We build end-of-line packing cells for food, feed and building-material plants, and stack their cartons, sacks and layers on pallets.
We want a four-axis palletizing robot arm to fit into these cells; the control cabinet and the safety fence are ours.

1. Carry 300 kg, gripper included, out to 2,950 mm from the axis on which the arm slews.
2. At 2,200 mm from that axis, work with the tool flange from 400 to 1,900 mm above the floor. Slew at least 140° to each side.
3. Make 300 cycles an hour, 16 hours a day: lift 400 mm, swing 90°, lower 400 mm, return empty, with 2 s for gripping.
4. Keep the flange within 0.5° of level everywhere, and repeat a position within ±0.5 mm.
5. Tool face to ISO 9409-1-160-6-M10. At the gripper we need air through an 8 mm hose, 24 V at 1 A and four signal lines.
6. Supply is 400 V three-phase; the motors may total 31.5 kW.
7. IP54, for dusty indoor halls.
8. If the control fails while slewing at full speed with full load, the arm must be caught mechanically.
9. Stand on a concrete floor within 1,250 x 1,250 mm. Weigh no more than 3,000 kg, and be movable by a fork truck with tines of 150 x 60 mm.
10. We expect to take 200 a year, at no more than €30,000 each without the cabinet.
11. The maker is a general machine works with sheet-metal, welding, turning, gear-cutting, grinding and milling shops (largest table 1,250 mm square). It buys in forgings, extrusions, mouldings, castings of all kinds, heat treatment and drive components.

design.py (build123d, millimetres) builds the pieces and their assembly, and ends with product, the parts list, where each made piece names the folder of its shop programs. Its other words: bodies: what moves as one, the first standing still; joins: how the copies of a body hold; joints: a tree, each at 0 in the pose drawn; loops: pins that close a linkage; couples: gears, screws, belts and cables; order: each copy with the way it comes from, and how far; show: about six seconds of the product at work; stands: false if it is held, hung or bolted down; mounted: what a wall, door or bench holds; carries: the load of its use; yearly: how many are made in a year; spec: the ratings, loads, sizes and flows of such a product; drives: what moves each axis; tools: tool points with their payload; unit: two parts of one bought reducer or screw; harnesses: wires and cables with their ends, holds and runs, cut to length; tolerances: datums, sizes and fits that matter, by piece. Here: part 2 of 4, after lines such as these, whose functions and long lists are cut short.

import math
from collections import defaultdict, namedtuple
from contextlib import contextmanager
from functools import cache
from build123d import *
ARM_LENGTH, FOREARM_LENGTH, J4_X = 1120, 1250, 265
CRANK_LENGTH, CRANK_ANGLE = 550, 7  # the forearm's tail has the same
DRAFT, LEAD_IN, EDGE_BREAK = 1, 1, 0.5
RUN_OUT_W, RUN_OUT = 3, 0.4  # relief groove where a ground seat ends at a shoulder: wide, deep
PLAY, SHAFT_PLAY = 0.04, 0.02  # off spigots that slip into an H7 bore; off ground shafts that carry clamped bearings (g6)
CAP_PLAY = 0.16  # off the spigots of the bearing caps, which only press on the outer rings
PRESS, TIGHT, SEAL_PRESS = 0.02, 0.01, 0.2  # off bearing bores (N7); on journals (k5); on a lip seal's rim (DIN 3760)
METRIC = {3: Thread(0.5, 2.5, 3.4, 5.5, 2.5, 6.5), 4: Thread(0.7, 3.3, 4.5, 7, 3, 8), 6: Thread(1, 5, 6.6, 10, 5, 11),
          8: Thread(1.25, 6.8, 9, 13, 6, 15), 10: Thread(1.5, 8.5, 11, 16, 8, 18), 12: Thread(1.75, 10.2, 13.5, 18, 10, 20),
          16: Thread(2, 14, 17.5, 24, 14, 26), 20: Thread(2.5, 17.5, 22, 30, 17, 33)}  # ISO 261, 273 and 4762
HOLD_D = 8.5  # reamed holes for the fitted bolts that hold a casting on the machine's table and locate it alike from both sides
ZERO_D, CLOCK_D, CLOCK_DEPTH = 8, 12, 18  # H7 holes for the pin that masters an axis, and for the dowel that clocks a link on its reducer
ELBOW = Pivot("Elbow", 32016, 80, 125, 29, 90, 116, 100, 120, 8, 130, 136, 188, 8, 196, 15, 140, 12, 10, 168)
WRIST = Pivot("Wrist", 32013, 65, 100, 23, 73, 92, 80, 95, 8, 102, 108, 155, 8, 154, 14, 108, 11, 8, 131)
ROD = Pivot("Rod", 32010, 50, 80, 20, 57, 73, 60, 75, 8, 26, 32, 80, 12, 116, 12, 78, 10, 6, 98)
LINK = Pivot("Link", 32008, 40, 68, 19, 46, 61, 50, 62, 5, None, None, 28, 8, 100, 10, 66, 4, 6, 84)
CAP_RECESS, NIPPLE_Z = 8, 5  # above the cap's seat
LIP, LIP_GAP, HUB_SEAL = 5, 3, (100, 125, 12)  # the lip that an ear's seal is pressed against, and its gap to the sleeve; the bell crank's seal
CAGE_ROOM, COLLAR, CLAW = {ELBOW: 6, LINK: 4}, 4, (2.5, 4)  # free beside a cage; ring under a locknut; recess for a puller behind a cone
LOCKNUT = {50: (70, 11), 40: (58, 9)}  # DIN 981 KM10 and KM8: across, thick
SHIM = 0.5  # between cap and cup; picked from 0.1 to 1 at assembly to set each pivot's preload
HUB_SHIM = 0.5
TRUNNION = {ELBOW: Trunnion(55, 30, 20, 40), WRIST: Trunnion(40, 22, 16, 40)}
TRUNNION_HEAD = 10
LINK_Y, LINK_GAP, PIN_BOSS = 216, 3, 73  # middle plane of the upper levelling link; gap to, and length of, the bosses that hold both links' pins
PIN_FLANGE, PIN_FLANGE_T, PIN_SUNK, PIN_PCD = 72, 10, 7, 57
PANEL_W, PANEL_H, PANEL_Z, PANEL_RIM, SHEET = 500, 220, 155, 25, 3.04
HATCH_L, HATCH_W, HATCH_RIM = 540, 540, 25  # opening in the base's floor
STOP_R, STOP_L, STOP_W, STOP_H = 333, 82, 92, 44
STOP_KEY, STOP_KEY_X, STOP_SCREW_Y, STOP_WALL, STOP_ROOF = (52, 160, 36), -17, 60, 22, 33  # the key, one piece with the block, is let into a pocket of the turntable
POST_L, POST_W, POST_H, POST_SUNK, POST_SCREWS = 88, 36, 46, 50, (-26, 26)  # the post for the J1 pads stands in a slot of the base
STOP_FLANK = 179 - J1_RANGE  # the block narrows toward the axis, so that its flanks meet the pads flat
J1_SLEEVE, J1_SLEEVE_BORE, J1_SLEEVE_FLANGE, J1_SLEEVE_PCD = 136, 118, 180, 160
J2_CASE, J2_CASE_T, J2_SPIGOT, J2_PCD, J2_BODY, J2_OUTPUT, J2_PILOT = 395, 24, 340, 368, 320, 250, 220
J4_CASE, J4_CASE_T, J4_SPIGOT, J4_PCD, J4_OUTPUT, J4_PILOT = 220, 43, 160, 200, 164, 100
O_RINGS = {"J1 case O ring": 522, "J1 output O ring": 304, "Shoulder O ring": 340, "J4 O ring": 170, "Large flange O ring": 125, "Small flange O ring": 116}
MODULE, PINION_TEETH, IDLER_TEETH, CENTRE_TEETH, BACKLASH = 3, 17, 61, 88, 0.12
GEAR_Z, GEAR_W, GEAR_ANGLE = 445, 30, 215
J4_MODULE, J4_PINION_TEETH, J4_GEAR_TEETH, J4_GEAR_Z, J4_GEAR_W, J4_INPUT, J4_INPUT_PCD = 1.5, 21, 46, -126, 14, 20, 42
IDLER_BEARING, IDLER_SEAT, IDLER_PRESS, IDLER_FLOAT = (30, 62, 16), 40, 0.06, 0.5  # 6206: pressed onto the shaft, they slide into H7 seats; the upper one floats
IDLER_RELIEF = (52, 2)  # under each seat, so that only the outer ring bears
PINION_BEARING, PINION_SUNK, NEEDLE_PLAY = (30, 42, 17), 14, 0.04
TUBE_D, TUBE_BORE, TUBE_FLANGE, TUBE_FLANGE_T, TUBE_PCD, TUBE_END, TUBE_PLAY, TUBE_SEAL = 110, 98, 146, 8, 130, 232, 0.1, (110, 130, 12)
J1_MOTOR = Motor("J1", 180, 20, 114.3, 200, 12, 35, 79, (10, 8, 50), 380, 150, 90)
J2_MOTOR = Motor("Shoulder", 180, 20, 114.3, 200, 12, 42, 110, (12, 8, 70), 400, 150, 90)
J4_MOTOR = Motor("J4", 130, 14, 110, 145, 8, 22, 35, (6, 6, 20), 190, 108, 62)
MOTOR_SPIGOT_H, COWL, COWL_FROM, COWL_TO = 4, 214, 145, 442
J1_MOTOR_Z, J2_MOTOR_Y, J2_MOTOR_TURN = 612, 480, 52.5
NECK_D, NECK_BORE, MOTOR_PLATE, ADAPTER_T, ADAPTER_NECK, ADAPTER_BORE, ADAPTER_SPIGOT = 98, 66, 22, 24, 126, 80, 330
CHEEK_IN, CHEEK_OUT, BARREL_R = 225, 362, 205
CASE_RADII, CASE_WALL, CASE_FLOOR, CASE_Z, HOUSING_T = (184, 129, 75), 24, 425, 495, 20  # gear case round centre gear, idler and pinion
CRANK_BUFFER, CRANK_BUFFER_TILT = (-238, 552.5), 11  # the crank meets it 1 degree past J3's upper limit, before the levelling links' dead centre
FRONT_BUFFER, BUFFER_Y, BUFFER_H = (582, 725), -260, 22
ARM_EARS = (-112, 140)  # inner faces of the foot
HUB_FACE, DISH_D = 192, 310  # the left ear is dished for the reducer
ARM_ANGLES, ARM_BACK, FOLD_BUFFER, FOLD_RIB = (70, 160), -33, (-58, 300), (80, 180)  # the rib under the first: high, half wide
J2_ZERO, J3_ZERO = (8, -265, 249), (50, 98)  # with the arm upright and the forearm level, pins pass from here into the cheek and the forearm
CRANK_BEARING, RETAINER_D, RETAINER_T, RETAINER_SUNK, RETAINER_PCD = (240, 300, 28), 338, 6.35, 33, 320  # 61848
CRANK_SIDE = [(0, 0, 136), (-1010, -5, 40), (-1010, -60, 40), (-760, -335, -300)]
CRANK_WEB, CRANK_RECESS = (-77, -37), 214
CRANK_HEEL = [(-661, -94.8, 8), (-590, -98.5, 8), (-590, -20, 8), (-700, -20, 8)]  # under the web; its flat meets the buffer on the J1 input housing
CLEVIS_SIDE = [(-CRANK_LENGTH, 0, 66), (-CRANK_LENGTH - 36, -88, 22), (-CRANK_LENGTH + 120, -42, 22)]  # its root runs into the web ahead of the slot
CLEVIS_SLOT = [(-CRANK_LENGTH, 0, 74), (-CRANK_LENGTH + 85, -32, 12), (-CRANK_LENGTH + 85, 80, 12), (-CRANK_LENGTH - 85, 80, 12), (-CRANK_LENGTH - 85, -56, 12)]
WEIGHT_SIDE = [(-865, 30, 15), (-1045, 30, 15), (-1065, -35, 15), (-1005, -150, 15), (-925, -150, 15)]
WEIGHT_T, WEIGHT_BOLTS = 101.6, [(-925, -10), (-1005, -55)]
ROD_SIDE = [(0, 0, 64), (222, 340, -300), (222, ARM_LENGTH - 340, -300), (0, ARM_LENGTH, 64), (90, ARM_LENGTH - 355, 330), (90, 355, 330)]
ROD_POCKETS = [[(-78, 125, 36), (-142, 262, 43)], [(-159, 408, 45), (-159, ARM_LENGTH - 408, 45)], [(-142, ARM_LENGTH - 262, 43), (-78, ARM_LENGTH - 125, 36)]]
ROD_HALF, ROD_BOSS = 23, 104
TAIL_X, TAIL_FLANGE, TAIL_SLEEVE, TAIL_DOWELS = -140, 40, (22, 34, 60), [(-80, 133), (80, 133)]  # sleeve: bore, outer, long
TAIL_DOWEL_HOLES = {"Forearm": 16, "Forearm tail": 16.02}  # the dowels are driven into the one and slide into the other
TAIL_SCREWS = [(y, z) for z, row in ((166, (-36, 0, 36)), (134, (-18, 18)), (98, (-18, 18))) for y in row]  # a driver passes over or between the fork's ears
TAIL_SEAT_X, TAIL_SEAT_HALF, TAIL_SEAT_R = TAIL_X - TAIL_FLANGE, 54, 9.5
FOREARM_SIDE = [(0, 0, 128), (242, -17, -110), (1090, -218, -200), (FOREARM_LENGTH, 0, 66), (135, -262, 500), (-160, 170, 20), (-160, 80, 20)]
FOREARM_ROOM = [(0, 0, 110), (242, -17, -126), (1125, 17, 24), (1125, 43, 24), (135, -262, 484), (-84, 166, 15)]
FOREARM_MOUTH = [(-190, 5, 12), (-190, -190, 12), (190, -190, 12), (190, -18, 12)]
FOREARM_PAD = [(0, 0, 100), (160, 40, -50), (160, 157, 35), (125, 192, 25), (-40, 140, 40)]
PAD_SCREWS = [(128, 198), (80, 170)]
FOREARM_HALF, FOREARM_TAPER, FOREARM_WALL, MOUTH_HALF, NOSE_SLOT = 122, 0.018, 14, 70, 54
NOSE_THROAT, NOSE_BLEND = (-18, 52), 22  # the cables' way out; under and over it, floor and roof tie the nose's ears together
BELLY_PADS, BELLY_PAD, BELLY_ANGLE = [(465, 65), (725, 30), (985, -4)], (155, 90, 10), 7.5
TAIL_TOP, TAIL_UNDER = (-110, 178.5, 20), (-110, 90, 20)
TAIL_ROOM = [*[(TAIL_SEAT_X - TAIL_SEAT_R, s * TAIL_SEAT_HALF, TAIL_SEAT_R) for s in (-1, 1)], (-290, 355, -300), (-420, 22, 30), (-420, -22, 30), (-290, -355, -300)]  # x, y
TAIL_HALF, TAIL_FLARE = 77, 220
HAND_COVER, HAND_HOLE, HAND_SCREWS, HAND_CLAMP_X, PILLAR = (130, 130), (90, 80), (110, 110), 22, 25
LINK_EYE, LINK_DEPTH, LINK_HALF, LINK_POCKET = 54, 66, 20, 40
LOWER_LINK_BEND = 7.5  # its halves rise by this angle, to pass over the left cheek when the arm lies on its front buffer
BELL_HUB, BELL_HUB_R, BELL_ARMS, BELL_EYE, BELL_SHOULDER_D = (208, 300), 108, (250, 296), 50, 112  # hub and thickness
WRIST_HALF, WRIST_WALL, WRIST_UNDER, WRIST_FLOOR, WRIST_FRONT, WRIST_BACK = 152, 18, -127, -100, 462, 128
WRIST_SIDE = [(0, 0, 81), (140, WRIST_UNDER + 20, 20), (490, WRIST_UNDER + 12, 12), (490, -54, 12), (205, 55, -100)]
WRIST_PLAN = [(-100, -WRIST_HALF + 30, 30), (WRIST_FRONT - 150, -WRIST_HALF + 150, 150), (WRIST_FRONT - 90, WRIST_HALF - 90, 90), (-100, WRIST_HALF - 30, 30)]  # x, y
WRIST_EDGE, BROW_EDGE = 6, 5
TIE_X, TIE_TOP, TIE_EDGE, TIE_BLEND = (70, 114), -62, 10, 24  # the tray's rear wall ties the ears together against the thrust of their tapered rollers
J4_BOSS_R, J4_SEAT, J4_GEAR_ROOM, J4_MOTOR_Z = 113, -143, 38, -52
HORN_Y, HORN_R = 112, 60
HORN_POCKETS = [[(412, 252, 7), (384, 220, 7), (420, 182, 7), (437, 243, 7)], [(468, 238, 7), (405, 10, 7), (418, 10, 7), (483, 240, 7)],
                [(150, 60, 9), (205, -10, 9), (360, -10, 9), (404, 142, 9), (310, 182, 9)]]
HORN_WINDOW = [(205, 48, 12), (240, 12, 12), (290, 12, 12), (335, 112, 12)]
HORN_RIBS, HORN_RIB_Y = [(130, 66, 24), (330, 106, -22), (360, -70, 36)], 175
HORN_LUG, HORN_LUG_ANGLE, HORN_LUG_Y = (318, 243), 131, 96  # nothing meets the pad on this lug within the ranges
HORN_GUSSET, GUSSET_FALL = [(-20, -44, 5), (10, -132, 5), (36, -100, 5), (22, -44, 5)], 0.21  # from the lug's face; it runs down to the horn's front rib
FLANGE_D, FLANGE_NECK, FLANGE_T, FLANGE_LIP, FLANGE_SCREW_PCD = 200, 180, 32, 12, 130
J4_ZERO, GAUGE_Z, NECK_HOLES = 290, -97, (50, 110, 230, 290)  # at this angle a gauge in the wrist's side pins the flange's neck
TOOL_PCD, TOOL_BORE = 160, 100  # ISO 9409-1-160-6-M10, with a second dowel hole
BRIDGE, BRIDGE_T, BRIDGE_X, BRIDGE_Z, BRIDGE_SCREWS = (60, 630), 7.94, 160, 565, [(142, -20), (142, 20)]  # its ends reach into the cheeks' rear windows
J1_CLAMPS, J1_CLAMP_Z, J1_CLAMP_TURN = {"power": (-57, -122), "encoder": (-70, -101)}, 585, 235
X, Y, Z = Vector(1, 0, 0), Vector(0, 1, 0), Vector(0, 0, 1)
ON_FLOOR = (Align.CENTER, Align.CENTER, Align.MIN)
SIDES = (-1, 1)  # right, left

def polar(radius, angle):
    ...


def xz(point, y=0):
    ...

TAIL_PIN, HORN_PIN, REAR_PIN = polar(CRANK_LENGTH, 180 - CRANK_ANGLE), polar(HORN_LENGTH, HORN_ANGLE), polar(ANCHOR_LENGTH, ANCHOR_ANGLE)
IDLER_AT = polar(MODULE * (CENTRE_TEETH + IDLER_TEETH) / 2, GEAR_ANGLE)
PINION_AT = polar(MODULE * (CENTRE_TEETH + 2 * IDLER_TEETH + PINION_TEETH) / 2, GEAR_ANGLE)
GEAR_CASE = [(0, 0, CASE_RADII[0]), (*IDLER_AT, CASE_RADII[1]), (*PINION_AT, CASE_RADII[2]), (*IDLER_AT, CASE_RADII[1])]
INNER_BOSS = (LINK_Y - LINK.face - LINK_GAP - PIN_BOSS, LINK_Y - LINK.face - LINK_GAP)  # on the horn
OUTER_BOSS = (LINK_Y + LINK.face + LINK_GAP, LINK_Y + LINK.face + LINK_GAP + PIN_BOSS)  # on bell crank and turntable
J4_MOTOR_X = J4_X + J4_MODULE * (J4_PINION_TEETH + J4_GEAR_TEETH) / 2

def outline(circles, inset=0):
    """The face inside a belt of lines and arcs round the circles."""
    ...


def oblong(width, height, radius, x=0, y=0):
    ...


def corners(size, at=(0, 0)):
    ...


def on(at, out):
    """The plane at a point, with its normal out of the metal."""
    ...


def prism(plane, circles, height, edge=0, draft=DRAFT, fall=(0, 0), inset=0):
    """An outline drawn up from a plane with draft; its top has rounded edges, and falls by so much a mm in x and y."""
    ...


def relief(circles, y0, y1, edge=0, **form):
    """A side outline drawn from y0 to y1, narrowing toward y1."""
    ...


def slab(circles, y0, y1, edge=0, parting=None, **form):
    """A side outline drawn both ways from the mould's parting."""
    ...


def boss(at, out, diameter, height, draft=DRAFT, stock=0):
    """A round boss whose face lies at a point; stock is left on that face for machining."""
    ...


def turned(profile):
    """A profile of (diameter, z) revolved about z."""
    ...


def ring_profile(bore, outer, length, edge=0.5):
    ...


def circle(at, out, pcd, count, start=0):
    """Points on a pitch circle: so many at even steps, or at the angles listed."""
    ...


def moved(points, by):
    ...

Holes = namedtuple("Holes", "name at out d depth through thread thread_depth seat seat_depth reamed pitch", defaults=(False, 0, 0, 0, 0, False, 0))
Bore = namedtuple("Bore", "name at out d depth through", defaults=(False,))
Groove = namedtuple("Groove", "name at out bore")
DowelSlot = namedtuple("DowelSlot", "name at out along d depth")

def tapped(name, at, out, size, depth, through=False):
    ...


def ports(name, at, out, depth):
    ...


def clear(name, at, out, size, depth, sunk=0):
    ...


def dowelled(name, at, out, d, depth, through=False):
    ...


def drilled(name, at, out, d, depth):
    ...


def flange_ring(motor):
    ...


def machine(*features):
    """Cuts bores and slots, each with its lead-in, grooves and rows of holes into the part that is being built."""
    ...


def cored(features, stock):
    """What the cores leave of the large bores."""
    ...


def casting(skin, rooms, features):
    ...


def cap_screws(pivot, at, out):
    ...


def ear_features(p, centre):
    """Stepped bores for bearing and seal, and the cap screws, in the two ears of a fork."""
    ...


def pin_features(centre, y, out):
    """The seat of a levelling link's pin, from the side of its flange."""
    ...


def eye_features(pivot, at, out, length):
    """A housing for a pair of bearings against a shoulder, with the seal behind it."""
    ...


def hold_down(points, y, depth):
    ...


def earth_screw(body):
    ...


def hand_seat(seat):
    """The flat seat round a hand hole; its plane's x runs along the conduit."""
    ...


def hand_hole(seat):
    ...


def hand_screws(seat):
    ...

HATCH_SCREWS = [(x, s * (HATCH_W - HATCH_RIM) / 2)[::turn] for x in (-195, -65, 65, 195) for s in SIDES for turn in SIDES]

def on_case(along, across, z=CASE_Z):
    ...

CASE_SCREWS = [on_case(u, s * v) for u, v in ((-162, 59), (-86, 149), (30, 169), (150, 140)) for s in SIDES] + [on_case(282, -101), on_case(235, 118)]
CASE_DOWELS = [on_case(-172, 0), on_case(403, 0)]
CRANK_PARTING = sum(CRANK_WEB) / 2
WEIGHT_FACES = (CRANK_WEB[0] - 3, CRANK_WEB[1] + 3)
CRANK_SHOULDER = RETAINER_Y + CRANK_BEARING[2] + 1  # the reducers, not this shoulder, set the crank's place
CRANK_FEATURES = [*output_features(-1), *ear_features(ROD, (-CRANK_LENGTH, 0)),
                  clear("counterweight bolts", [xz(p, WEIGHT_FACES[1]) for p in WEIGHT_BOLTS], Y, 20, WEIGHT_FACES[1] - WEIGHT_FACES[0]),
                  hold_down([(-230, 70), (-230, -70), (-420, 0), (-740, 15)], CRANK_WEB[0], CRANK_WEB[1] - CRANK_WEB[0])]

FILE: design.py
@cache
def crank_skin(stock=0):
    with BuildPart() as skin:
        add(slab(CRANK_SIDE, *CRANK_WEB, 6))
        x, z = FOLD_BUFFER[0] - BUFFER_H - 8, FOLD_BUFFER[1]  # the horn, as it lies on the lower arm's buffer
        add(slab([(x, z + 32, 8), (x - 160, z - 60, 8), (x - 20, z - 220, 8), (x, z - 220, 8)], CRANK_WEB[0] + 1, CRANK_WEB[1] - 1, 4)
            .moved(Rot(0, ARM_ANGLES[0] - 1 - CRANK_ANGLE - 90, 0)))
        add(slab(CLEVIS_SIDE, 2 - ROD.face, ROD.face - 3, 6, CRANK_PARTING))
        add(slab(CRANK_HEEL, CRANK_WEB[0] + 1, CRANK_WEB[1] - 1, 4))
        for s, y in zip(SIDES, WEIGHT_FACES):
            add(boss((-CRANK_LENGTH, s * ROD.face, 0), Y * s, ROD.cap + 2, 12, stock=stock))
            add([boss(xz(p, y), Y * s, 64, 10, 5, stock) for p in WEIGHT_BOLTS])
        add(boss((0, CRANK_SHOULDER, 0), -Y, 254, CRANK_PARTING - CRANK_SHOULDER, stock=stock))
        add(boss((0, -HUB_FACE, 0), -Y, CRANK_BEARING[0] + TIGHT + 2 * stock, HUB_FACE + CRANK_SHOULDER, bool(stock), stock))
    return skin.part


def crank_rooms(stock=0):
    return [slab(CLEVIS_SLOT, -ROD.slot, ROD.slot, 6, draft=0), boss((0, -ARM_EARS[1], 0), -Y, CRANK_RECESS, 110, 2), *cored(CRANK_FEATURES, stock)]


def make_crank():
    return casting(crank_skin(), crank_rooms(), CRANK_FEATURES)


PUSH_ROD_FEATURES = [*[Bore("pin seat", (0, ROD.hub, z), Y, ROD.bore, 2 * ROD.hub, True) for z in (0, ARM_LENGTH)],
                     hold_down(ROD_POCKETS[0] + ROD_POCKETS[2], 10, 20)]


@cache
def push_rod_skin(stock=0):
    with BuildPart() as skin:
        add(slab(ROD_SIDE, -ROD_HALF, ROD_HALF, 7, draft=2))
        for s in SIDES:
            add([relief(pocket, s * (ROD_HALF + 1), s * 10, 6, draft=8) for pocket in ROD_POCKETS], mode=Mode.SUBTRACT)
            add([boss((0, s * ROD.hub, z), Y * s, ROD_BOSS, 6, 5, stock) for z in (0, ARM_LENGTH)])
    return skin.part


def make_push_rod():
    return casting(push_rod_skin(), [], PUSH_ROD_FEATURES)


# ================================================================ Forearm
def trunnion_features(pivot, x):
    t = TRUNNION[pivot]
    return [f for s in SIDES for f in (Bore("trunnion seat", (x, s * pivot.hub, 0), Y * s, pivot.bore, t.seat),
                                       tapped("trunnion screw", [(x, s * (pivot.hub - t.seat), 0)], Y * s, t.screw, t.floor, True))]


def on_joint(points):
    return [(TAIL_X, y, z) for y, z in points]


FOREARM_HOLD = [((60, 165), ELBOW.hub - 3), ((1040, 35), FOREARM_HALF - 1040 * FOREARM_TAPER)]  # place and side face
FOREARM_HAND_HOLES = [Plane((300, 0, 220.5), x_dir=-X.rotate(Axis.Y, 8.9), z_dir=Z.rotate(Axis.Y, 8.9)),  # in the roof
                      Plane((1132, 0, -33), x_dir=-X.rotate(Axis.Y, 15), z_dir=-Z.rotate(Axis.Y, 15))]
FOREARM_BOSSES = {ELBOW: 120, WRIST: 96}
BELLY_SEATS = [on(xz(pad), -Z.rotate(Axis.Y, BELLY_ANGLE)) for pad in BELLY_PADS]
FOREARM_FEATURES = [*trunnion_features(ELBOW, 0), *trunnion_features(WRIST, FOREARM_LENGTH),
                    tapped("tail screws", on_joint(TAIL_SCREWS), -X, 20, 50, True), dowelled("tail dowels", on_joint(TAIL_DOWELS), -X, TAIL_DOWEL_HOLES["Forearm"], 24),
                    *[hold_down([p], s * (y + 3), 24) for s in SIDES for p, y in FOREARM_HOLD],
                    *map(hand_screws, FOREARM_HAND_HOLES), dowelled("J3 zero", [xz(J3_ZERO, 3 - ELBOW.hub)], -Y, ZERO_D, 12),
                    tapped("pad screws", [xz(p, 3 - ELBOW.hub) for p in PAD_SCREWS], -Y, 6, 10), earth_screw("forearm")]


@cache
def forearm_skin(stock=0):
    with BuildPart() as skin:
        add(slab(FOREARM_SIDE, -FOREARM_HALF, FOREARM_HALF, 12, fall=(FOREARM_TAPER, 0)))
        split(bisect_by=Plane.YZ.offset(TAIL_X - stock))
        for s in SIDES:
            add(relief(FOREARM_PAD, s * 112, s * (ELBOW.hub - 3), 3, draft=5))
            add(boss((0, s * ELBOW.hub, 0), Y * s, FOREARM_BOSSES[ELBOW], 8, 5, stock))
            add(boss((FOREARM_LENGTH, s * WRIST.hub, 0), Y * s, FOREARM_BOSSES[WRIST], 8, 5, stock))
        add([prism(under.offset(-3), oblong(BELLY_PAD[1], BELLY_PAD[0], 12), BELLY_PAD[2] + 3, 3, draft=8) for under in BELLY_SEATS])
        add([hand_seat(seat) for seat in FOREARM_HAND_HOLES])
    return skin.part


@cache
def forearm_rooms(stock=0):
    with BuildPart() as hollow:
        add(slab(FOREARM_ROOM, FOREARM_WALL - FOREARM_HALF, FOREARM_HALF - FOREARM_WALL, 10, draft=0, fall=(FOREARM_TAPER, 0)))
        add(slab(FOREARM_MOUTH, -MOUTH_HALF, MOUTH_HALF, 10, draft=0))
        for s in SIDES:
            add(boss((0, s * (ELBOW.hub - sum(TRUNNION[ELBOW][:2])), 0), Y * -s, 120, 80, 6), mode=Mode.SUBTRACT)
        add([hand_hole(seat) for seat in FOREARM_HAND_HOLES])
        for under in BELLY_SEATS:  # the core dips into each pad, so that the floor keeps its thickness
            add(prism(under.offset(-2 * FOREARM_WALL), oblong(BELLY_PAD[1], BELLY_PAD[0], 24), FOREARM_WALL + BELLY_PAD[2], 5, draft=20))
    nose = WRIST.hub - sum(TRUNNION[WRIST][:2])
    throat = oblong(160, NOSE_THROAT[1] - NOSE_THROAT[0], NOSE_BLEND + 2, FOREARM_LENGTH - 80, sum(NOSE_THROAT) / 2)
    slot = oblong(NOSE_SLOT + 90, 240, NOSE_BLEND + 2, FOREARM_LENGTH + 45 - NOSE_SLOT / 2, 15)
    return [hollow.part, *[slab(side, -nose, nose, NOSE_BLEND, draft=0) for side in (throat, slot)], *cored(FOREARM_FEATURES, stock)]


def make_forearm():
    return casting(forearm_skin(), forearm_rooms(), FOREARM_FEATURES)


TAIL_FEATURES = [*ear_features(ROD, TAIL_PIN), clear("tail screws", on_joint(TAIL_SCREWS), X, 20, TAIL_FLANGE),
                 dowelled("tail dowels", on_joint(TAIL_DOWELS), X, TAIL_DOWEL_HOLES["Forearm tail"], 24)]


@cache
def tail_skin(stock=0):
    root = FOREARM_HALF - FOREARM_TAPER * TAIL_X
    sweep = TAIL_X - math.sqrt(TAIL_FLARE ** 2 - (TAIL_FLARE - root + TAIL_HALF) ** 2)
    with BuildPart() as skin:
        add(relief([(*TAIL_PIN, 63), (-235, -420, -500), TAIL_UNDER, TAIL_TOP], 0, root + 20))
        split(bisect_by=Plane.YZ.offset(TAIL_X + 10), keep=Keep.BOTTOM)
        add(prism(Plane.XY.offset(-10), [(-700, TAIL_HALF + TAIL_FLARE, TAIL_FLARE), (sweep, TAIL_HALF + TAIL_FLARE, TAIL_FLARE)], 240, draft=0), mode=Mode.SUBTRACT)
        fillet([e for e in skin.edges() if e.bounding_box().min.Y > TAIL_HALF - 1 and e.center().X < TAIL_X + 9], 10)
        split(bisect_by=Plane.YZ.offset(TAIL_X + stock), keep=Keep.BOTTOM)
        add(boss(xz(TAIL_PIN, ROD.face), Y, ROD.cap + 2, 14, stock=stock))
        mirror(about=Plane.XZ)
    return skin.part


def tail_rooms(stock=0):
    with BuildPart() as room:
        extrude(outline(TAIL_ROOM), amount=215)
        split(bisect_by=Plane.YZ.offset(TAIL_SEAT_X - stock), keep=Keep.BOTTOM)
    return [slab(oblong(280, 220, 14, -500, 90), -ROD.slot, ROD.slot, draft=0), room.part, *cored(TAIL_FEATURES, stock)]


def make_forearm_tail():
    return casting(tail_skin(), tail_rooms(), TAIL_FEATURES)


# ================================================================ Levelling linkage
BELL_PARTING = sum(BELL_ARMS) / 2
# Both links pull beside the hub's middle, so its bearings stand back to back on a shoulder
BELL_SHOULDER = (BELL_HUB[0] + HUB_SEAL[2] + 1 + ELBOW.width, BELL_HUB[1] - ELBOW.sunk - ELBOW.width)
BELL_FEATURES = [*[Bore("bearing seat", Y * face, Y * s, ELBOW.outer - PRESS, abs(face - y)) for s, face, y in zip(SIDES, BELL_HUB, BELL_SHOULDER)],
                 Bore("shoulder", Y * BELL_SHOULDER[1], Y, BELL_SHOULDER_D, BELL_SHOULDER[1] - BELL_SHOULDER[0], True), cap_screws(ELBOW, Y * BELL_HUB[1], Y),
                 *pin_features(HORN_PIN, OUTER_BOSS[1], Y), *pin_features(REAR_PIN, OUTER_BOSS[0], -Y),
                 hold_down([(350, 232), (48, 160), (-375, 133)], BELL_ARMS[1], BELL_ARMS[1] - BELL_ARMS[0])]


def bell_face(radius, y):
    """The diameter that the draft leaves at the face of a boss."""
    return 2 * (radius - abs(y - BELL_PARTING) * math.tan(math.radians(DRAFT)))


@cache
def bell_crank_skin(stock=0):
    with BuildPart() as skin:
        add(slab([(0, 0, 102), (*HORN_PIN, 42), (-20, 812, -600), (*REAR_PIN, 30)], *BELL_ARMS, 6, draft=2))
        # The upper link pulls beside the arms, so the front window has wide corners where its bars bend
        for window in ([(142, 70, 25), (305, 186, 8), (122, 136, 40), (92, 90, 10)], [(10, 128, 10), (10, 164, 10), (-328, 126, 8), (-128, 22, 10)]):
            add([relief(window, y, BELL_PARTING, draft=3) for y in (BELL_ARMS[0] - 1, BELL_ARMS[1] + 1)], mode=Mode.SUBTRACT)
        for s, hub, eye in zip(SIDES, BELL_HUB, OUTER_BOSS):
            for centre, y, radius in (((0, 0), hub, BELL_HUB_R), (HORN_PIN, eye, BELL_EYE), (REAR_PIN, eye, BELL_EYE)):
                add(boss(xz(centre, y), Y * s, bell_face(radius, y), abs(y - BELL_PARTING), stock=stock))
    return skin.part


def make_bell_crank():
    return casting(bell_crank_skin(), [], BELL_FEATURES)


def on_link(length, bend, x, z=0):
    """A point of a link whose halves rise from its eyes by an angle."""
    p = Vector(min(x, length - x), z).rotate(Axis.Z, bend)
    return p.X if x < length / 2 else length - p.X, p.Y


def link_ribs(length, bend):
    return [length / 2] if bend else [length / 3, 2 * length / 3]


def link_features(length, bend, sides):
    return [*[f for x, s in zip((0, length), sides) for f in eye_features(LINK, Vector(x, s * LINK.face, 0), Y * s, 2 * LINK.face)],
            hold_down([on_link(length, bend, x) for x in (120, length - 120)], 9, 18)]


UPPER_LINK_FEATURES, LOWER_LINK_FEATURES = link_features(FOREARM_LENGTH, 0, (-1, 1)), link_features(ARM_LENGTH, LOWER_LINK_BEND, (1, 1))


@cache
def link_skin(length, bend, stock=0):
    sweep, run, knee, r = 600, 170, 250, LINK_POCKET / 2
    under, over = ([(*on_link(length, bend, x, s * (sweep + LINK_DEPTH / 2)), -sweep) for x in (length - run, run)[::s]] for s in SIDES)
    ribs = link_ribs(length, bend)
    if bend:
        centre = (length / 2, length / 2 * math.tan(math.radians(bend)) - knee / math.cos(math.radians(bend)))
        under.insert(1, (*centre, LINK_DEPTH / 2 - knee))
        over.insert(1, (*centre, LINK_DEPTH / 2 + knee))
    with BuildPart() as skin:
        add(slab([(0, 0, LINK_EYE - 4), *under, (length, 0, LINK_EYE - 4), *over], -LINK_HALF, LINK_HALF, 4, draft=2))
        for s in SIDES:
            for start, end in zip([80, *ribs], [*ribs, length - 80]):
                pocket = [(*on_link(length, bend, x), r) for x in (start + 2 * r, end - 2 * r)]
                add(relief(pocket, s * (LINK_HALF + 1), s * 9, 4, draft=8), mode=Mode.SUBTRACT)
            add([boss((x, s * LINK.face, 0), Y * s, 2 * LINK_EYE - 2, LINK.face, 2, stock) for x in (0, length)])
    return skin.part


def make_upper_link():
    return casting(link_skin(FOREARM_LENGTH, 0), [], UPPER_LINK_FEATURES)


def make_lower_link():
    return casting(link_skin(ARM_LENGTH, LOWER_LINK_BEND), [], LOWER_LINK_FEATURES)


# ================================================================ Wrist
J4_CASE_SCREWS = circle((J4_X, 0, J4_SEAT), -Z, J4_PCD, 12, 15)
SERVICE = Plane((WRIST_FRONT, 34, -44), x_dir=Y, z_dir=X)  # the plate for the tool's socket and air
J4_PAD = oblong(J4_MOTOR.frame + 6, J4_MOTOR.frame + 6, 16, J4_MOTOR_X)
WRIST_CLAMP = Vector(150, 82, WRIST_FLOOR)
J4_CLAMP_TILT = 35  # the motor's cables are clamped on a post behind it, and rise to their plugs
J4_CLAMP = Plane((117, 0, -20), x_dir=X.rotate(Axis.Y, -J4_CLAMP_TILT), z_dir=Z.rotate(Axis.Y, -J4_CLAMP_TILT))
WRIST_DATUM = Vector(J4_X + 150, 0, WRIST_UNDER)  # reamed with the reducer's seat; from these two the motor's seat takes its place
HORN_BUFFER = on(xz(HORN_LUG, HORN_LUG_Y + 25), xz(polar(1, HORN_LUG_ANGLE)))
HORN_BOSSES = [(2 * (HORN_R - height * math.tan(math.radians(DRAFT))), height) for height in (21, PIN_BOSS - 21)]  # right and left: across the face, high

WRIST_FEATURES = [
    *ear_features(WRIST, (0, 0)), *pin_features(HORN_PIN, INNER_BOSS[0], -Y),
    Bore("reducer seat", (J4_X, 0, J4_SEAT), -Z, J4_SPIGOT, 14),
    tapped("reducer screws", J4_CASE_SCREWS, -Z, 8, 20),
    Bore("motor seat", (J4_MOTOR_X, 0, J4_MOTOR_Z), Z, J4_MOTOR.spigot, MOTOR_SPIGOT_H + 1),
    tapped("motor screws", circle((J4_MOTOR_X, 0, J4_MOTOR_Z), Z, J4_MOTOR.pcd, 4, 45), Z, J4_MOTOR.screw, 20),
    Groove("O-ring groove", (J4_MOTOR_X, 0, J4_MOTOR_Z), Z, O_RINGS[flange_ring(J4_MOTOR)]),
    ports("grease ports", [(J4_X - 48, s * 36, J4_MOTOR_Z - 32) for s in SIDES], Z, 22),
    tapped("plate screws", [SERVICE.from_local_coords((s * 14, 0)) for s in SIDES], X, 6, 12),
    clear("clamp screw", [(WRIST_CLAMP.X, WRIST_CLAMP.Y, WRIST_UNDER)], -Z, 8, WRIST_FLOOR - WRIST_UNDER, 10),
    tapped("clamp stud", [J4_CLAMP.origin], J4_CLAMP.z_dir, 8, 16),
    drilled("drain holes", [(x, y, WRIST_FLOOR) for x, y in ((420, 30), (412, -45), (145, -82))], Z, HOLD_D, WRIST_FLOOR - WRIST_UNDER),
    dowelled("locating hole", [WRIST_DATUM], -Z, ZERO_D, WRIST_FLOOR - WRIST_UNDER, True),
    dowelled("gauge seat", [(J4_X - WRIST_HALF / math.tan(math.radians(J4_ZERO)), -WRIST_HALF, GAUGE_Z)], -Y, 16, 20),
    tapped("buffer studs", [HORN_BUFFER.origin], HORN_BUFFER.z_dir, 10, 20),
    hold_down([(416, 232), (365, 130), (220, 102)], HORN_RIB_Y, HORN_RIB_Y - WRIST_HALF + WRIST_WALL)]


@cache
def wrist_skin(stock=0):
    with BuildPart() as brow:  # the front wall rises toward the horn
        add(prism(Plane.XY.offset(-70), WRIST_PLAN, 44, BROW_EDGE, draft=0, fall=(0, -0.125)))
        with Locations((400, -16, 0)):
            Box(200, 280, 300, mode=Mode.INTERSECT)
    lug = Location(xz(HORN_LUG), (0, 90 - HORN_LUG_ANGLE, 0))
    with BuildPart() as skin:
        add(slab(WRIST_SIDE, -WRIST_HALF - 10, WRIST_HALF + 10, draft=0))
        add(prism(Plane.XY.offset(-200), WRIST_PLAN, 400, draft=0), mode=Mode.INTERSECT)
        walls = [face for face in skin.faces() if abs(face.normal_at().Z) < 1e-6]
        fillet([e for wall in walls for e in wall.edges().filter_by(Axis.Z, reverse=True)], WRIST_EDGE)
        add(relief([(-20, -92, 12), (-20, -140, 12), (WRIST_BACK + 20, -140, 12), (WRIST_BACK - 14, -106, 12)], WRIST_HALF + 1, WRIST.slot - 1, draft=2), mode=Mode.SUBTRACT)
        add(brow.part)
        add(slab([(10, 0, 62), (375, -80, 30), (*HORN_PIN, HORN_R - 12), (20, 340, -260)], HORN_Y + 3, WRIST_HALF - 1, 5, draft=2))
        add(relief([*HORN_RIBS, (*HORN_PIN, HORN_R - 20)], WRIST_HALF - 2, HORN_RIB_Y, 5, draft=10))
        add([relief(pocket, HORN_Y + 2, HORN_Y + 22, 4, draft=5) for pocket in HORN_POCKETS], mode=Mode.SUBTRACT)
        add(relief(HORN_WINDOW, WRIST_HALF, HORN_Y + 10, draft=3), mode=Mode.SUBTRACT)
        add(relief(oblong(58, 50, 6, 0, -25), WRIST_HALF - 6, HORN_LUG_Y, 3, draft=0).moved(lug))
        add(relief(HORN_GUSSET, WRIST_HALF - 6, HORN_LUG_Y - 8, 3, draft=0, fall=(0, -GUSSET_FALL)).moved(lug))
        for s, y, (d, height) in zip(SIDES, INNER_BOSS, HORN_BOSSES):
            add(boss((0, s * WRIST.face, 0), Y * s, WRIST.cap, 12, stock=stock))
            add(boss(xz(HORN_PIN, y), Y * s, d, height, stock=stock))
        add(boss((J4_X, 0, J4_SEAT), -Z, 2 * J4_BOSS_R, 22, 25, stock))
    return skin.part


@cache
def wrist_rooms(stock=0):
    inner, (rear, front), r = WRIST_FRONT - WRIST_WALL, TIE_X, TIE_BLEND + 2
    right, left = ((front + TIE_BLEND, s * (WRIST.slot - TIE_BLEND), TIE_BLEND) for s in SIDES)
    crest = [(x, TIE_TOP - TIE_EDGE, -TIE_EDGE) for x in (rear + TIE_EDGE, front - TIE_EDGE)]
    fork = [(-110, -150, r), (rear - r, -150, r), *crest, (front + r, TIE_TOP - TIE_EDGE - 1, r), (front + r, 80, r), (-110, 80, r)]
    with BuildPart() as tray:
        add(prism(on((0, 0, 100), -Z), [right, (inner - 60, 60 - WRIST.slot, 60), (inner - 100, WRIST.slot - 100, 100), left], 100 - WRIST_FLOOR, 8, draft=0))
        add(slab(fork, -WRIST.slot, WRIST.slot, TIE_BLEND, draft=0))
        add(relief(oblong(rear, 60, 4, rear / 2, -114), WRIST.slot, 0, draft=0))  # the wall's blend ends above the left ear's raised lower edge
        add(boss((J4_X, 0, J4_MOTOR_Z - 32), Z, J4_SPIGOT + 14, 20, 10), mode=Mode.SUBTRACT)
        add(prism(Plane.XY.offset(WRIST_FLOOR - 1), J4_PAD, J4_MOTOR_Z - WRIST_FLOOR + 1 + stock), mode=Mode.SUBTRACT)
        add(boss(J4_CLAMP.origin, J4_CLAMP.z_dir, 22, 112, 3), mode=Mode.SUBTRACT)
    return [tray.part, boss((J4_X, 0, J4_SEAT), -Z, J4_SPIGOT - 10, J4_GEAR_ROOM, 0, stock + 1), boss((J4_MOTOR_X, 0, J4_MOTOR_Z), Z, 46, 60, 0, stock + 1),
            *cored(WRIST_FEATURES, stock)]


def make_wrist():
    return casting(wrist_skin(), wrist_rooms(), WRIST_FEATURES)


# ================================================================ Motor mounts
def motor_features(motor, at):
    return [Bore("motor seat", at, Z, motor.spigot, MOTOR_SPIGOT_H + 1), Groove("O-ring groove", at, Z, O_RINGS[flange_ring(motor)]),
            tapped("motor screws", circle(at, Z, motor.pcd, 4, 45), Z, motor.screw, MOTOR_PLATE, True)]


def motor_plate(motor, at, stock):
    x, y, z = at
    return prism(Plane.XY.offset(z - MOTOR_PLATE), oblong(motor.frame, motor.frame, 18, x, y), MOTOR_PLATE + stock)


HOUSING_TOP = (*PINION_AT, J1_MOTOR_Z - CASE_Z)
HOUSING_PADS = {"bridge screws": (BRIDGE_SCREWS, BRIDGE_Z - CASE_Z), "clamp studs": (list(J1_CLAMPS.values()), J1_CLAMP_Z - CASE_Z)}  # holes and height
CRANK_SEAT = on(xz(CRANK_BUFFER, CRANK_PARTING) - Z * CASE_Z, Z.rotate(Axis.Y, -CRANK_BUFFER_TILT))
TUBE_SEAT, HOUSING_RELIEF = HOUSING_T + 3, 2
HOUSING_FEATURES = [
    *motor_features(J1_MOTOR, HOUSING_TOP),
    Bore("tube seat", (0, 0, HOUSING_RELIEF), -Z, TUBE_D, TUBE_SEAT - HOUSING_RELIEF, True),
    tapped("tube screws", circle((0, 0, TUBE_SEAT), Z, TUBE_PCD, 6, 30), Z, 6, 14),
    Bore("idler bearing seat", (*IDLER_AT, 0), -Z, IDLER_BEARING[1], IDLER_BEARING[2] + IDLER_FLOAT),
    Bore("relief", (*IDLER_AT, IDLER_BEARING[2] + IDLER_FLOAT), -Z, *IDLER_RELIEF),
    clear("housing screws", moved(CASE_SCREWS, Z * (HOUSING_T - CASE_Z)), Z, 8, HOUSING_T, 6),
    DowelSlot("far dowel", CASE_DOWELS[0] - Z * CASE_Z, -Z, on_case(1, 0, 0), 8, 16),
    dowelled("dowel beside the motor", [CASE_DOWELS[1] - Z * CASE_Z], -Z, 8, HOUSING_T, True),
    ports("grease ports", [on_case(u, v, HOUSING_T) for u, v in ((-20, 118), (-20, -118), (150, 75), (150, -75))], Z, HOUSING_T - HOUSING_RELIEF),
    *[tapped(name, moved(holes, Z * height), Z, 8, 16) for name, (holes, height) in HOUSING_PADS.items()],
    tapped("buffer studs", [CRANK_SEAT.origin], CRANK_SEAT.z_dir, 10, 20)]


@cache
def housing_skin(stock=0):
    with BuildPart() as skin:
        add(prism(Plane.XY.offset(-stock), GEAR_CASE, HOUSING_T + stock, 3))
        add(boss(HOUSING_TOP, Z, NECK_D, HOUSING_TOP[2] - 1, 0))
        add(motor_plate(J1_MOTOR, HOUSING_TOP, stock))
        fillet([e for e in skin.edges().filter_by(GeomType.CIRCLE) if abs(e.radius - NECK_D / 2) < 0.01], 6)
        add([boss((0, 0, TUBE_SEAT), Z, TUBE_FLANGE + 4, 6, 20, stock), boss((*IDLER_AT, HOUSING_T + 9), Z, 84, 12, 20)])
        add([prism(Plane.XY.offset(HOUSING_T - 1), [(*p, 12) for p in holes], height - HOUSING_T + 1 + stock) for holes, height in HOUSING_PADS.values()])
        add(boss(CRANK_SEAT.origin, CRANK_SEAT.z_dir, 50, 47, 14))
        with Locations(Location(on_case(272, 0, HOUSING_T - 1), (0, 0, GEAR_ANGLE))):
            Box(50, 14, HOUSING_TOP[2] - HOUSING_T - MOTOR_PLATE + 2, align=ON_FLOOR)
    return skin.part


def housing_rooms(stock=0):
    relief_under = prism(Plane.XY.offset(-stock - 1), GEAR_CASE, stock + 1 + HOUSING_RELIEF, draft=0, inset=CASE_WALL) - boss((*IDLER_AT, 0), -Z, 84, 6, 0, stock + 1)
    return [relief_under, boss(HOUSING_TOP, Z, NECK_BORE, HOUSING_TOP[2] + stock + 1, 0, stock + 1), *cored(HOUSING_FEATURES, stock)]


def make_j1_input_housing():
    return casting(housing_skin(), housing_rooms(), HOUSING_FEATURES)


ADAPTER_TOP = (0, 0, J2_MOTOR_Y - CHEEK_OUT - J2_CASE_T)
ADAPTER_FEATURES = [*motor_features(J2_MOTOR, ADAPTER_TOP), Bore("reducer seat", (0, 0, 0), -Z, ADAPTER_SPIGOT, 7),
                    clear("rim screws", circle((0, 0, ADAPTER_T), Z, J2_PCD, 24, J2_MOTOR_TURN), Z, 12, ADAPTER_T, 11),
                    ports("grease ports", circle((0, 0, ADAPTER_T), Z, 216, 2), Z, 14)]


@cache
def adapter_skin(stock=0):
    under = ADAPTER_TOP[2] - MOTOR_PLATE
    with BuildPart() as skin:
        add(boss((0, 0, ADAPTER_T), Z, J2_CASE - 1, ADAPTER_T + stock))
        fillet(skin.edges().sort_by(Axis.Z)[-1], 2)
        add(boss(ADAPTER_TOP, Z, ADAPTER_NECK, ADAPTER_TOP[2] - 1, 0))
        add(motor_plate(J2_MOTOR, ADAPTER_TOP, stock))
        fillet([e for e in skin.edges().filter_by(GeomType.CIRCLE) if abs(e.radius - ADAPTER_NECK / 2) < 0.01], 8)
        with Locations((0, 0, ADAPTER_T - 1)), PolarLocations(72, 4, 45):
            Box(36, 14, under - ADAPTER_T + 2, align=ON_FLOOR)
    return skin.part


def adapter_rooms(stock=0):
    return [boss(ADAPTER_TOP, Z, ADAPTER_BORE, ADAPTER_TOP[2], 0, stock + 1), boss((0, 0, 10), Z, ADAPTER_SPIGOT - 16, 11 + stock, 5)]


def make_shoulder_adapter():
    return casting(adapter_skin(), adapter_rooms(), ADAPTER_FEATURES)


# ================================================================ Turned pieces: profiles of (diameter, z)
def lathe_part(profile, features=()):
    with BuildPart() as part:
        add(turned(profile))
        machine(*features)
    return part.part


def cap_profile(p, hole=0):
    """A bearing cap: its spigot presses the outer ring through a shim, its boss covers the nut or trunnion head; with a hole it holds a seal."""
    spigot, end, top = p.outer - PRESS - CAP_PLAY, SHIM - p.sunk, p.plate + p.rise
    rim = [(p.rest, end), (spigot - 1, end), (spigot, end + 0.5), (spigot, 0), (p.cap - 1, 0), (p.cap, 0.5), (p.cap, p.plate - 1.5), (p.cap - 3, p.plate)]
    if hole:
        return [*rim, (hole + 2, p.plate), (hole, p.plate - 1), (hole, p.plate - p.seal), (p.rest, p.plate - p.seal)]
    return [*rim, (p.boss, p.plate), (p.boss, top - 2), (p.boss - 4, top), (0, top), (0, CAP_RECESS), (p.rest, CAP_RECESS)]


def cap_features(p):
    """Grease enters by the rim's rear, passes the rollers and leaves under the seal's lip"""
    return [clear("cap screws", circle((0, 0, p.plate), Z, p.pcd, 6, 30), Z, p.screw, p.plate, p.screw),
            tapped("jacking holes", circle((0, 0, p.plate), Z, p.pcd, 2, 120), Z, 6, p.plate, True),
            tapped("grease way", [(-p.cap / 2, 0, NIPPLE_Z)], -X, 6, 9)._replace(depth=(p.cap - p.rest) / 2 + 1)]


def make_cap(pivot, hole=0):
    return lathe_part(cap_profile(pivot, hole), cap_features(pivot))


def bearing_y(p):
    """The inner face of a fork's bearing, from the middle."""
    return p.face - p.sunk - p.width


def spacer_profile(p, length, cage=False):
    """Its top is turned down where it meets a cone beside the cage, and else recessed for a puller's claws."""
    bore, ring = p.bore + 0.1, ring_profile(p.bore + 0.1, p.sleeve, length)
    if cage:
        return [*ring_profile(bore, p.sleeve, length - CAGE_ROOM[p])[:5], (p.abut, length - CAGE_ROOM[p]), *ring_profile(bore, p.abut, length)[3:]]
    recess, floor = p.bore + 2 * CLAW[0], length - CLAW[1]
    return [*ring[:5], (recess + 0.6, length), (recess, length - 0.3), (recess, floor), (bore, floor), ring[-1]]


BELL_BEARING_Y = BELL_SHOULDER[0] - ELBOW.width
LINK_SPACER = LINK_GAP + 2 * LINK.face - LINK.sunk - 2 * LINK.width
SPACERS = {**{f"{p.name} spacer": spacer_profile(p, bearing_y(p) - p.hub) for p in (ELBOW, WRIST, ROD)},
           **{f"{p.name} collar": ring_profile(p.bore + 0.1, p.abut, COLLAR, 0.3) for p in (ROD, LINK)},
           "Link spacer": spacer_profile(LINK, LINK_SPACER, cage=True),
           "Bell crank spacer": spacer_profile(ELBOW, BELL_BEARING_Y - ELBOW.face + ELBOW.sunk, cage=True),
           "Hub spacer": ring_profile(ELBOW.bore + 0.1, ELBOW.abut, BELL_SHOULDER[1] - BELL_SHOULDER[0] - HUB_SHIM),
           "Tail sleeve": ring_profile(*TAIL_SLEEVE, 0.3)}


def make_spacer(name):
    return lathe_part(SPACERS[name])


def trunnion_length(p, face):
    return face - p.sunk - p.hub + TRUNNION[p].seat - 1  # it stops 1 short of the seat's floor, so that its screw clamps the inner rings


def trunnion_grip(p, face):
    return TRUNNION[p].grip + round(face - p.face, -1)


def run_out(d, shoulder, way):
    """From a ground seat through its relief groove to the shoulder that lies up (1) or down (-1) the axis."""
    start = shoulder - way * RUN_OUT_W
    return [(d, start), (d - 2 * RUN_OUT, start), (d - 2 * RUN_OUT, shoulder)]


def trunnion_profile(p, face):
    length, grip, d, screw = trunnion_length(p, face), trunnion_grip(p, face), p.bore - SHAFT_PLAY, METRIC[TRUNNION[p].screw]
    head, top = p.abut, length + TRUNNION_HEAD
    return [(screw.clear, 0), (d - 2, 0), (d, 1), *run_out(d, length, 1), (head, length), (head, top - 1), (head - 2, top), (screw.seat, top), (screw.seat, grip), (screw.clear, grip)]


def make_trunnion(pivot, face):
    return lathe_part(trunnion_profile(pivot, face))


def nut_end(d, shoulder):
    """The end of a pin from its bearing seat on: relief groove, locknut thread, chamfer."""
    end = shoulder + COLLAR + LOCKNUT[d][1] + 1.5
    return [(d - SHAFT_PLAY, shoulder - 4), (d - 2.4, shoulder - 4), (d - 2.4, shoulder - 1), (d, shoulder - 1), (d, end - 1.2), (d - 2.4, end), (0, end)]


ROD_NUT = ROD.face - ROD.sunk
ROD_PIN_PROFILE = [(d, -z) for d, z in reversed(nut_end(ROD.bore, ROD_NUT))] + nut_end(ROD.bore, ROD_NUT)
ROD_PIN_FEATURES = [Holes("holes for a pin spanner", circle((0, 0, ROD_PIN_PROFILE[0][1]), -Z, 30, 2), -Z, 8, 10)]
LINK_NUT = PIN_BOSS - PIN_SUNK + LINK_SPACER + 2 * LINK.width
LINK_PIN_PROFILE = [(0, -PIN_FLANGE_T), (PIN_FLANGE - 2.4, -PIN_FLANGE_T), (PIN_FLANGE - 0.4, 1 - PIN_FLANGE_T), (PIN_FLANGE - 0.4, -0.5), (PIN_FLANGE - 1.4, 0),
                    *reversed(run_out(LINK.bore - SHAFT_PLAY, 0, -1)), *nut_end(LINK.bore, LINK_NUT)]
LINK_PIN_FEATURES = [clear("pin screws", circle((0, 0, -PIN_FLANGE_T), -Z, PIN_PCD, 6, 30), -Z, 6, PIN_FLANGE_T, 6),
                     tapped("jacking holes", circle((0, 0, -PIN_FLANGE_T), -Z, PIN_PCD, 2, 60), -Z, 6, PIN_FLANGE_T, True)]


def make_rod_pin():
    return lathe_part(ROD_PIN_PROFILE, ROD_PIN_FEATURES)


def make_link_pin():
    return lathe_part(LINK_PIN_PROFILE, LINK_PIN_FEATURES)


TUBE_LENGTH = CASE_Z + TUBE_SEAT - TUBE_END
TUBE_PROFILE = [(TUBE_BORE + 2, -TUBE_LENGTH), (TUBE_D - 2, -TUBE_LENGTH), (TUBE_D - TUBE_PLAY, 3 - TUBE_LENGTH), (TUBE_D - TUBE_PLAY, 0), (TUBE_FLANGE, 0),
                (TUBE_FLANGE, TUBE_FLANGE_T - 1), (TUBE_FLANGE - 2, TUBE_FLANGE_T), (TUBE_BORE + 2, TUBE_FLANGE_T), (TUBE_BORE, TUBE_FLANGE_T - 1), (TUBE_BORE, 1 - TUBE_LENGTH)]
TUBE_FEATURES = [clear("tube screws", circle((0, 0, TUBE_FLANGE_T), Z, TUBE_PCD, 6, 30), Z, 6, TUBE_FLANGE_T)]


def make_cable_tube():
    return lathe_part(TUBE_PROFILE, TUBE_FEATURES)


FLANGE_ANGLES, J4_CLOCK = (15, 45, 75, 195, 225, 255), polar(FLANGE_SCREW_PCD / 2, 135)
FLANGE_PROFILE = [(TOOL_BORE + 2, 0), (FLANGE_D - 2, 0), (FLANGE_D, 1), (FLANGE_D, FLANGE_LIP - 1), (FLANGE_D - 2, FLANGE_LIP), (FLANGE_NECK, FLANGE_LIP),
                  (FLANGE_NECK, FLANGE_T - 1), (FLANGE_NECK - 2, FLANGE_T), (TOOL_BORE + 2, FLANGE_T), (TOOL_BORE, FLANGE_T - 1), (TOOL_BORE, 1)]
FLANGE_FEATURES = [clear("output screws", [(*polar(FLANGE_SCREW_PCD / 2, a), 0) for a in FLANGE_ANGLES], -Z, 12, FLANGE_T, 14),
                   tapped("tool screws", circle((0, 0, 0), -Z, TOOL_PCD, 6), -Z, 10, 18), dowelled("tool dowels", circle((0, 0, 0), -Z, TOOL_PCD, (30, 210)), -Z, 10, FLANGE_T, True),
                   DowelSlot("output dowel", (*J4_CLOCK, FLANGE_T), Z, Vector(J4_CLOCK), CLOCK_D, CLOCK_DEPTH),
                   *[dowelled("J4 zero", [(*polar(FLANGE_NECK / 2, a), (FLANGE_LIP + FLANGE_T) / 2)], Vector(polar(1, a)), ZERO_D, 10) for a in NECK_HOLES]]


def make_tool_flange():
    return lathe_part(FLANGE_PROFILE, FLANGE_FEATURES)


# ================================================================ Gears
Teeth = namedtuple("Teeth", "module count z0 z1")


def tooth_gaps(teeth):
    """What the hob takes from a blank: 20 degree involute teeth, the first on +x."""
    m, n = teeth.module, teeth.count
    pitch = m * n / 2
    base, root, tip = pitch * math.cos(math.radians(20)), pitch - 1.25 * m, pitch + 1.25 * m

    def half_tooth(r):
        involute = lambda radius: math.sqrt(max(radius / base, 1) ** 2 - 1) - math.acos(min(base / radius, 1))
        return math.degrees((math.pi * m / 2 - BACKLASH * m / MODULE) / (2 * pitch) + involute(pitch) - involute(r))

    foot = max(base, root)
    radii = [foot + (tip - foot) * (k / 4) ** 1.5 for k in range(5)]
    with BuildSketch() as gap:
        with BuildLine():
            left, right = [polar(r, half_tooth(r)) for r in radii], [polar(r, 360 / n - half_tooth(r)) for r in radii]
            Spline(left)
            Spline(right)
            Line(left[-1], right[-1])
            floor = [polar(root, half_tooth(root)), polar(root, 360 / n - half_tooth(root))] if base > root else []
            Polyline(left[0], *floor, right[0])
        make_face()
    one = Solid.extrude(gap.face().moved(Pos(0, 0, teeth.z0)), Z * (teeth.z1 - teeth.z0))
    return [one.moved(Rot(0, 0, 360 * k / n)) for k in range(n)]


def tip_d(teeth):
    return teeth.module * (teeth.count + 2)


def gear(profile, teeth, features=()):
    with BuildPart() as part:
        add(turned(profile))
        machine(*features)
        add(tooth_gaps(teeth), mode=Mode.SUBTRACT)
    return part.part


def keyway(motor):
    """DIN 6885: how far the key's underside, and the floor of the hub's keyway, lie from the axis."""
    under = motor.shaft / 2 - (5 if motor.key[1] == 8 else 3.5)
    return under, under + motor.key[1] + 0.3


SOCKET, RELIEF = {J1_MOTOR: 59, J2_MOTOR: 90, J4_MOTOR: 30}, 4  # how far a pinion sits on its shaft; the groove that broach and wheel run out in
PINION_TEETH_OF = {J1_MOTOR: Teeth(MODULE, PINION_TEETH, GEAR_Z - J1_MOTOR_Z - 2, GEAR_Z + GEAR_W - J1_MOTOR_Z + 2),
                   J4_MOTOR: Teeth(J4_MODULE, J4_PINION_TEETH, J4_GEAR_Z - J4_MOTOR_Z - 1, J4_GEAR_Z + J4_GEAR_W - J4_MOTOR_Z + 1)}
PINION_END = CASE_FLOOR - PINION_SUNK + 1 - J1_MOTOR_Z
SHAFT_SCREW = {J1_MOTOR: (12, 50), J2_MOTOR: (12, 50), J4_MOTOR: (6, 24)}  # size and grip of the screw in the shaft's end


def relief_d(motor):
    return math.ceil(2 * math.hypot(keyway(motor)[1], motor.key[0] / 2))


def pinion_profile(motor):
    t, (size, grip) = PINION_TEETH_OF[motor], SHAFT_SCREW[motor]
    screw, neck, sleeve, floor = METRIC[size], t.module * (t.count - 3), motor.shaft + 2 * motor.key[1] + 4, -motor.reach
    mouth, groove = floor + SOCKET[motor], relief_d(motor)
    journal = PINION_BEARING[0]
    tail = [(screw.seat, PINION_END), (journal - 2, PINION_END), (journal, PINION_END + 2), *run_out(journal, t.z0, 1)] if motor is J1_MOTOR else [(screw.seat, t.z0)]
    return [*tail, (tip_d(t), t.z0), (tip_d(t), t.z1), (neck, t.z1), (neck, floor - 5), (sleeve, floor - 5), (sleeve, mouth - 1), (sleeve - 2, mouth),
            (motor.shaft + 2, mouth), (motor.shaft, mouth - 1), (motor.shaft, floor + RELIEF), (groove, floor + RELIEF), (groove, floor),
            (screw.clear, floor), (screw.clear, floor - grip), (screw.seat, floor - grip)]


def cut_keyway(motor):
    with Locations((0, 0, -motor.reach)):
        Box(keyway(motor)[1], motor.key[0], motor.reach, align=(Align.MIN, Align.CENTER, Align.MIN), mode=Mode.SUBTRACT)


def make_pinion(motor):
    with BuildPart() as pinion:
        add(gear(pinion_profile(motor), PINION_TEETH_OF[motor]))
        cut_keyway(motor)
    return pinion.part


IDLER, CENTRE_GEAR, J4_GEAR = Teeth(MODULE, IDLER_TEETH, 0, GEAR_W), Teeth(MODULE, CENTRE_TEETH, 0, GEAR_W), Teeth(J4_MODULE, J4_GEAR_TEETH, 0, J4_GEAR_W)
IDLER_SHOULDER = CASE_Z - GEAR_Z
IDLER_END = [(38, IDLER_SHOULDER), *reversed(run_out(IDLER_BEARING[0] + TIGHT, IDLER_SHOULDER, -1)), (IDLER_BEARING[0] + TIGHT, IDLER_SHOULDER + 14),
             (IDLER_BEARING[0] - 2, IDLER_SHOULDER + 15), (0, IDLER_SHOULDER + 15)]
IDLER_SHAFT_PROFILE = [*[(d, GEAR_W - z) for d, z in reversed(IDLER_END)], (38, -12), (48, -7), (48, 0), *reversed(run_out(IDLER_SEAT + IDLER_PRESS, 0, -1)),
                       (IDLER_SEAT + IDLER_PRESS, GEAR_W), (38, GEAR_W + 3), *IDLER_END]
IDLER_PROFILE = ring_profile(IDLER_SEAT, tip_d(IDLER), GEAR_W, 1)
CENTRE_GEAR_PROFILE, J4_GEAR_PROFILE = ring_profile(J1_SLEEVE, tip_d(CENTRE_GEAR), GEAR_W, 1), ring_profile(J4_INPUT, tip_d(J4_GEAR), J4_GEAR_W)
CENTRE_GEAR_FEATURES = [clear("gear screws", circle((0, 0, GEAR_W), Z, J1_SLEEVE_PCD, 8, 22.5), Z, 8, GEAR_W, 9),
                        DowelSlot("gear dowel", (J1_SLEEVE_PCD / 2, 0, 0), -Z, X, 8, 16),
                        dowelled("hold-down holes", circle((0, 0, GEAR_W), Z, J1_SLEEVE_PCD, 2, 90), Z, HOLD_D, GEAR_W, True)]
J4_GEAR_FEATURES = [clear("gear screws", circle((0, 0, J4_GEAR_W), Z, J4_INPUT_PCD, 4, 45), Z, 6, J4_GEAR_W, 6),
                    DowelSlot("gear dowel", (J4_INPUT_PCD / 2, 0, 0), -Z, X, 5, 9)]


def make_idler():
    return gear(IDLER_PROFILE, IDLER)


def make_idler_shaft():
    return lathe_part(IDLER_SHAFT_PROFILE)


def make_centre_gear():
    return gear(CENTRE_GEAR_PROFILE, CENTRE_GEAR, CENTRE_GEAR_FEATURES)


def make_j4_gear():
    return gear(J4_GEAR_PROFILE, J4_GEAR, J4_GEAR_FEATURES)


# ================================================================ Block, plates and brackets
STOP_KEY_PLAN = oblong(STOP_KEY[0] - PLAY, STOP_KEY[1] - PLAY, 11, STOP_KEY_X)
STOP_FEATURES = [clear("stop screws", [(STOP_KEY_X, s * STOP_SCREW_Y, 0) for s in SIDES], -Z, 16, STOP_KEY[2], 17)]
POST_FEATURES = [clear("post screws", [(x, 0, POST_H) for x in POST_SCREWS], Z, 12, POST_H + POST_SUNK, 13), dowelled("J1 zero", [(0, 0, POST_H)], Z, ZERO_D, 12),
                 tapped("pad screws", [(0, POST_W / 2, POST_H / 2)], Y, 10, POST_W, True)]


def make_stop_block():
    with BuildPart() as block:
        with BuildSketch():
            Trapezoid(STOP_W, STOP_L, 90 - STOP_FLANK, rotation=90)
        extrude(amount=-STOP_H)
        extrude(outline(STOP_KEY_PLAN), amount=STOP_KEY[2])
        machine(*STOP_FEATURES)
    return block.part


def make_buffer_post():
    with BuildPart() as post:
        with Locations((0, 0, -POST_SUNK)):
            Box(POST_L, POST_W, POST_SUNK + POST_H, align=ON_FLOOR)
        machine(*POST_FEATURES)
    return post.part


def plate(circles, thickness, holes=(), windows=()):
    """A flat piece with round holes (diameter, points) and windows."""
    with BuildPart() as part:
        with BuildSketch():
            add(outline(circles))
            for d, points in holes:
                with Locations(points):
                    Circle(d / 2, mode=Mode.SUBTRACT)
            for window in windows:
                add(outline(window), mode=Mode.SUBTRACT)
        extrude(amount=thickness)
    return part.part


def make_counterweight():
    return plate(WEIGHT_SIDE, WEIGHT_T, [(METRIC[20].clear, WEIGHT_BOLTS)])


def make_retainer():
    with BuildPart() as ring:
        with BuildSketch():
            Circle(RETAINER_D / 2)
            Circle(CRANK_BEARING[1] / 2 - 7, mode=Mode.SUBTRACT)
            with PolarLocations(RETAINER_PCD / 2, 8):
                Circle(METRIC[6].clear / 2, mode=Mode.SUBTRACT)
        extrude(amount=RETAINER_T)
    return ring.part


def make_base_cover():
    return plate(oblong(HATCH_L, HATCH_W, 60), SHEET, [(METRIC[6].clear, HATCH_SCREWS)])


def make_base_gasket():
    return plate(oblong(HATCH_L, HATCH_W, 60), FOAM_T, [(7, HATCH_SCREWS)], [oblong(HATCH_L - 2 * HATCH_RIM, HATCH_W - 2 * HATCH_RIM, 35)])


def make_hand_cover():
    return plate(oblong(*HAND_COVER, 10), SHEET, [(METRIC[6].clear, corners(HAND_SCREWS)), (METRIC[8].clear, [(HAND_CLAMP_X, 0)])])


# Connector plate, seen from behind. The cut-outs and hole patterns are those of size 24 B bulkhead housings.
POWER_SOCKET, SIGNAL_SOCKET, SOCKET_CUT, SOCKET_HOLES = (0, -55), (-95, 45), (112, 35), (130, 32)
BOARD_AT, BOARD, BOARD_T, BOARD_CORNER, BOARD_HOLES, BOARD_SPACER = (115, 28), (120, 80), 1.6, 3, (110, 70), 12
CELLS, HOLDER_PEGS = [(14, 30), (14, 12)], [(-2.75, -6), (-49.23, 6)]  # the plus legs of the two holders, on the board; their screw holes from there

CELL_COVER, CELL_WINDOW, CELL_SCREWS, CLINCH_D = (156, 116), (126, 86), (141, 101), 5.4  # the board comes out on this cover, for a change of cell
AIR_INLET, BULKHEAD_D, GASKET_T, SQUEEZED, LUG_T, WASHER_T = (150, -58), 16, 2, 1.7, 1, 0.7
FOAM_T, FOAM_SQUEEZED = 6, 4  # the gaskets that lie on faces as cast
# The power socket's frame holds a 3-pole module for each motor's phases and an 8-pole one for the brakes; the signal socket has two rows of 12.
MODULE_PITCH, POWER_PINS, BRAKE_PINS = 14.7, [(0, v) for v in (11, 0, -11)], [(s * 3, v) for v in (12, 4, -4, -12) for s in SIDES]
POWER_MODULES = [[((k - 2) * MODULE_PITCH + u, v) for u, v in pins] for k, pins in enumerate([POWER_PINS] * 4 + [BRAKE_PINS])]
SIGNAL_ROWS = [[((k - 5.5) * 6.7, v) for k in range(12)] for v in (9.5, -9.5)]
SERVICE_PORTS = [(-14, 78), (14, 60)]  # socket, air
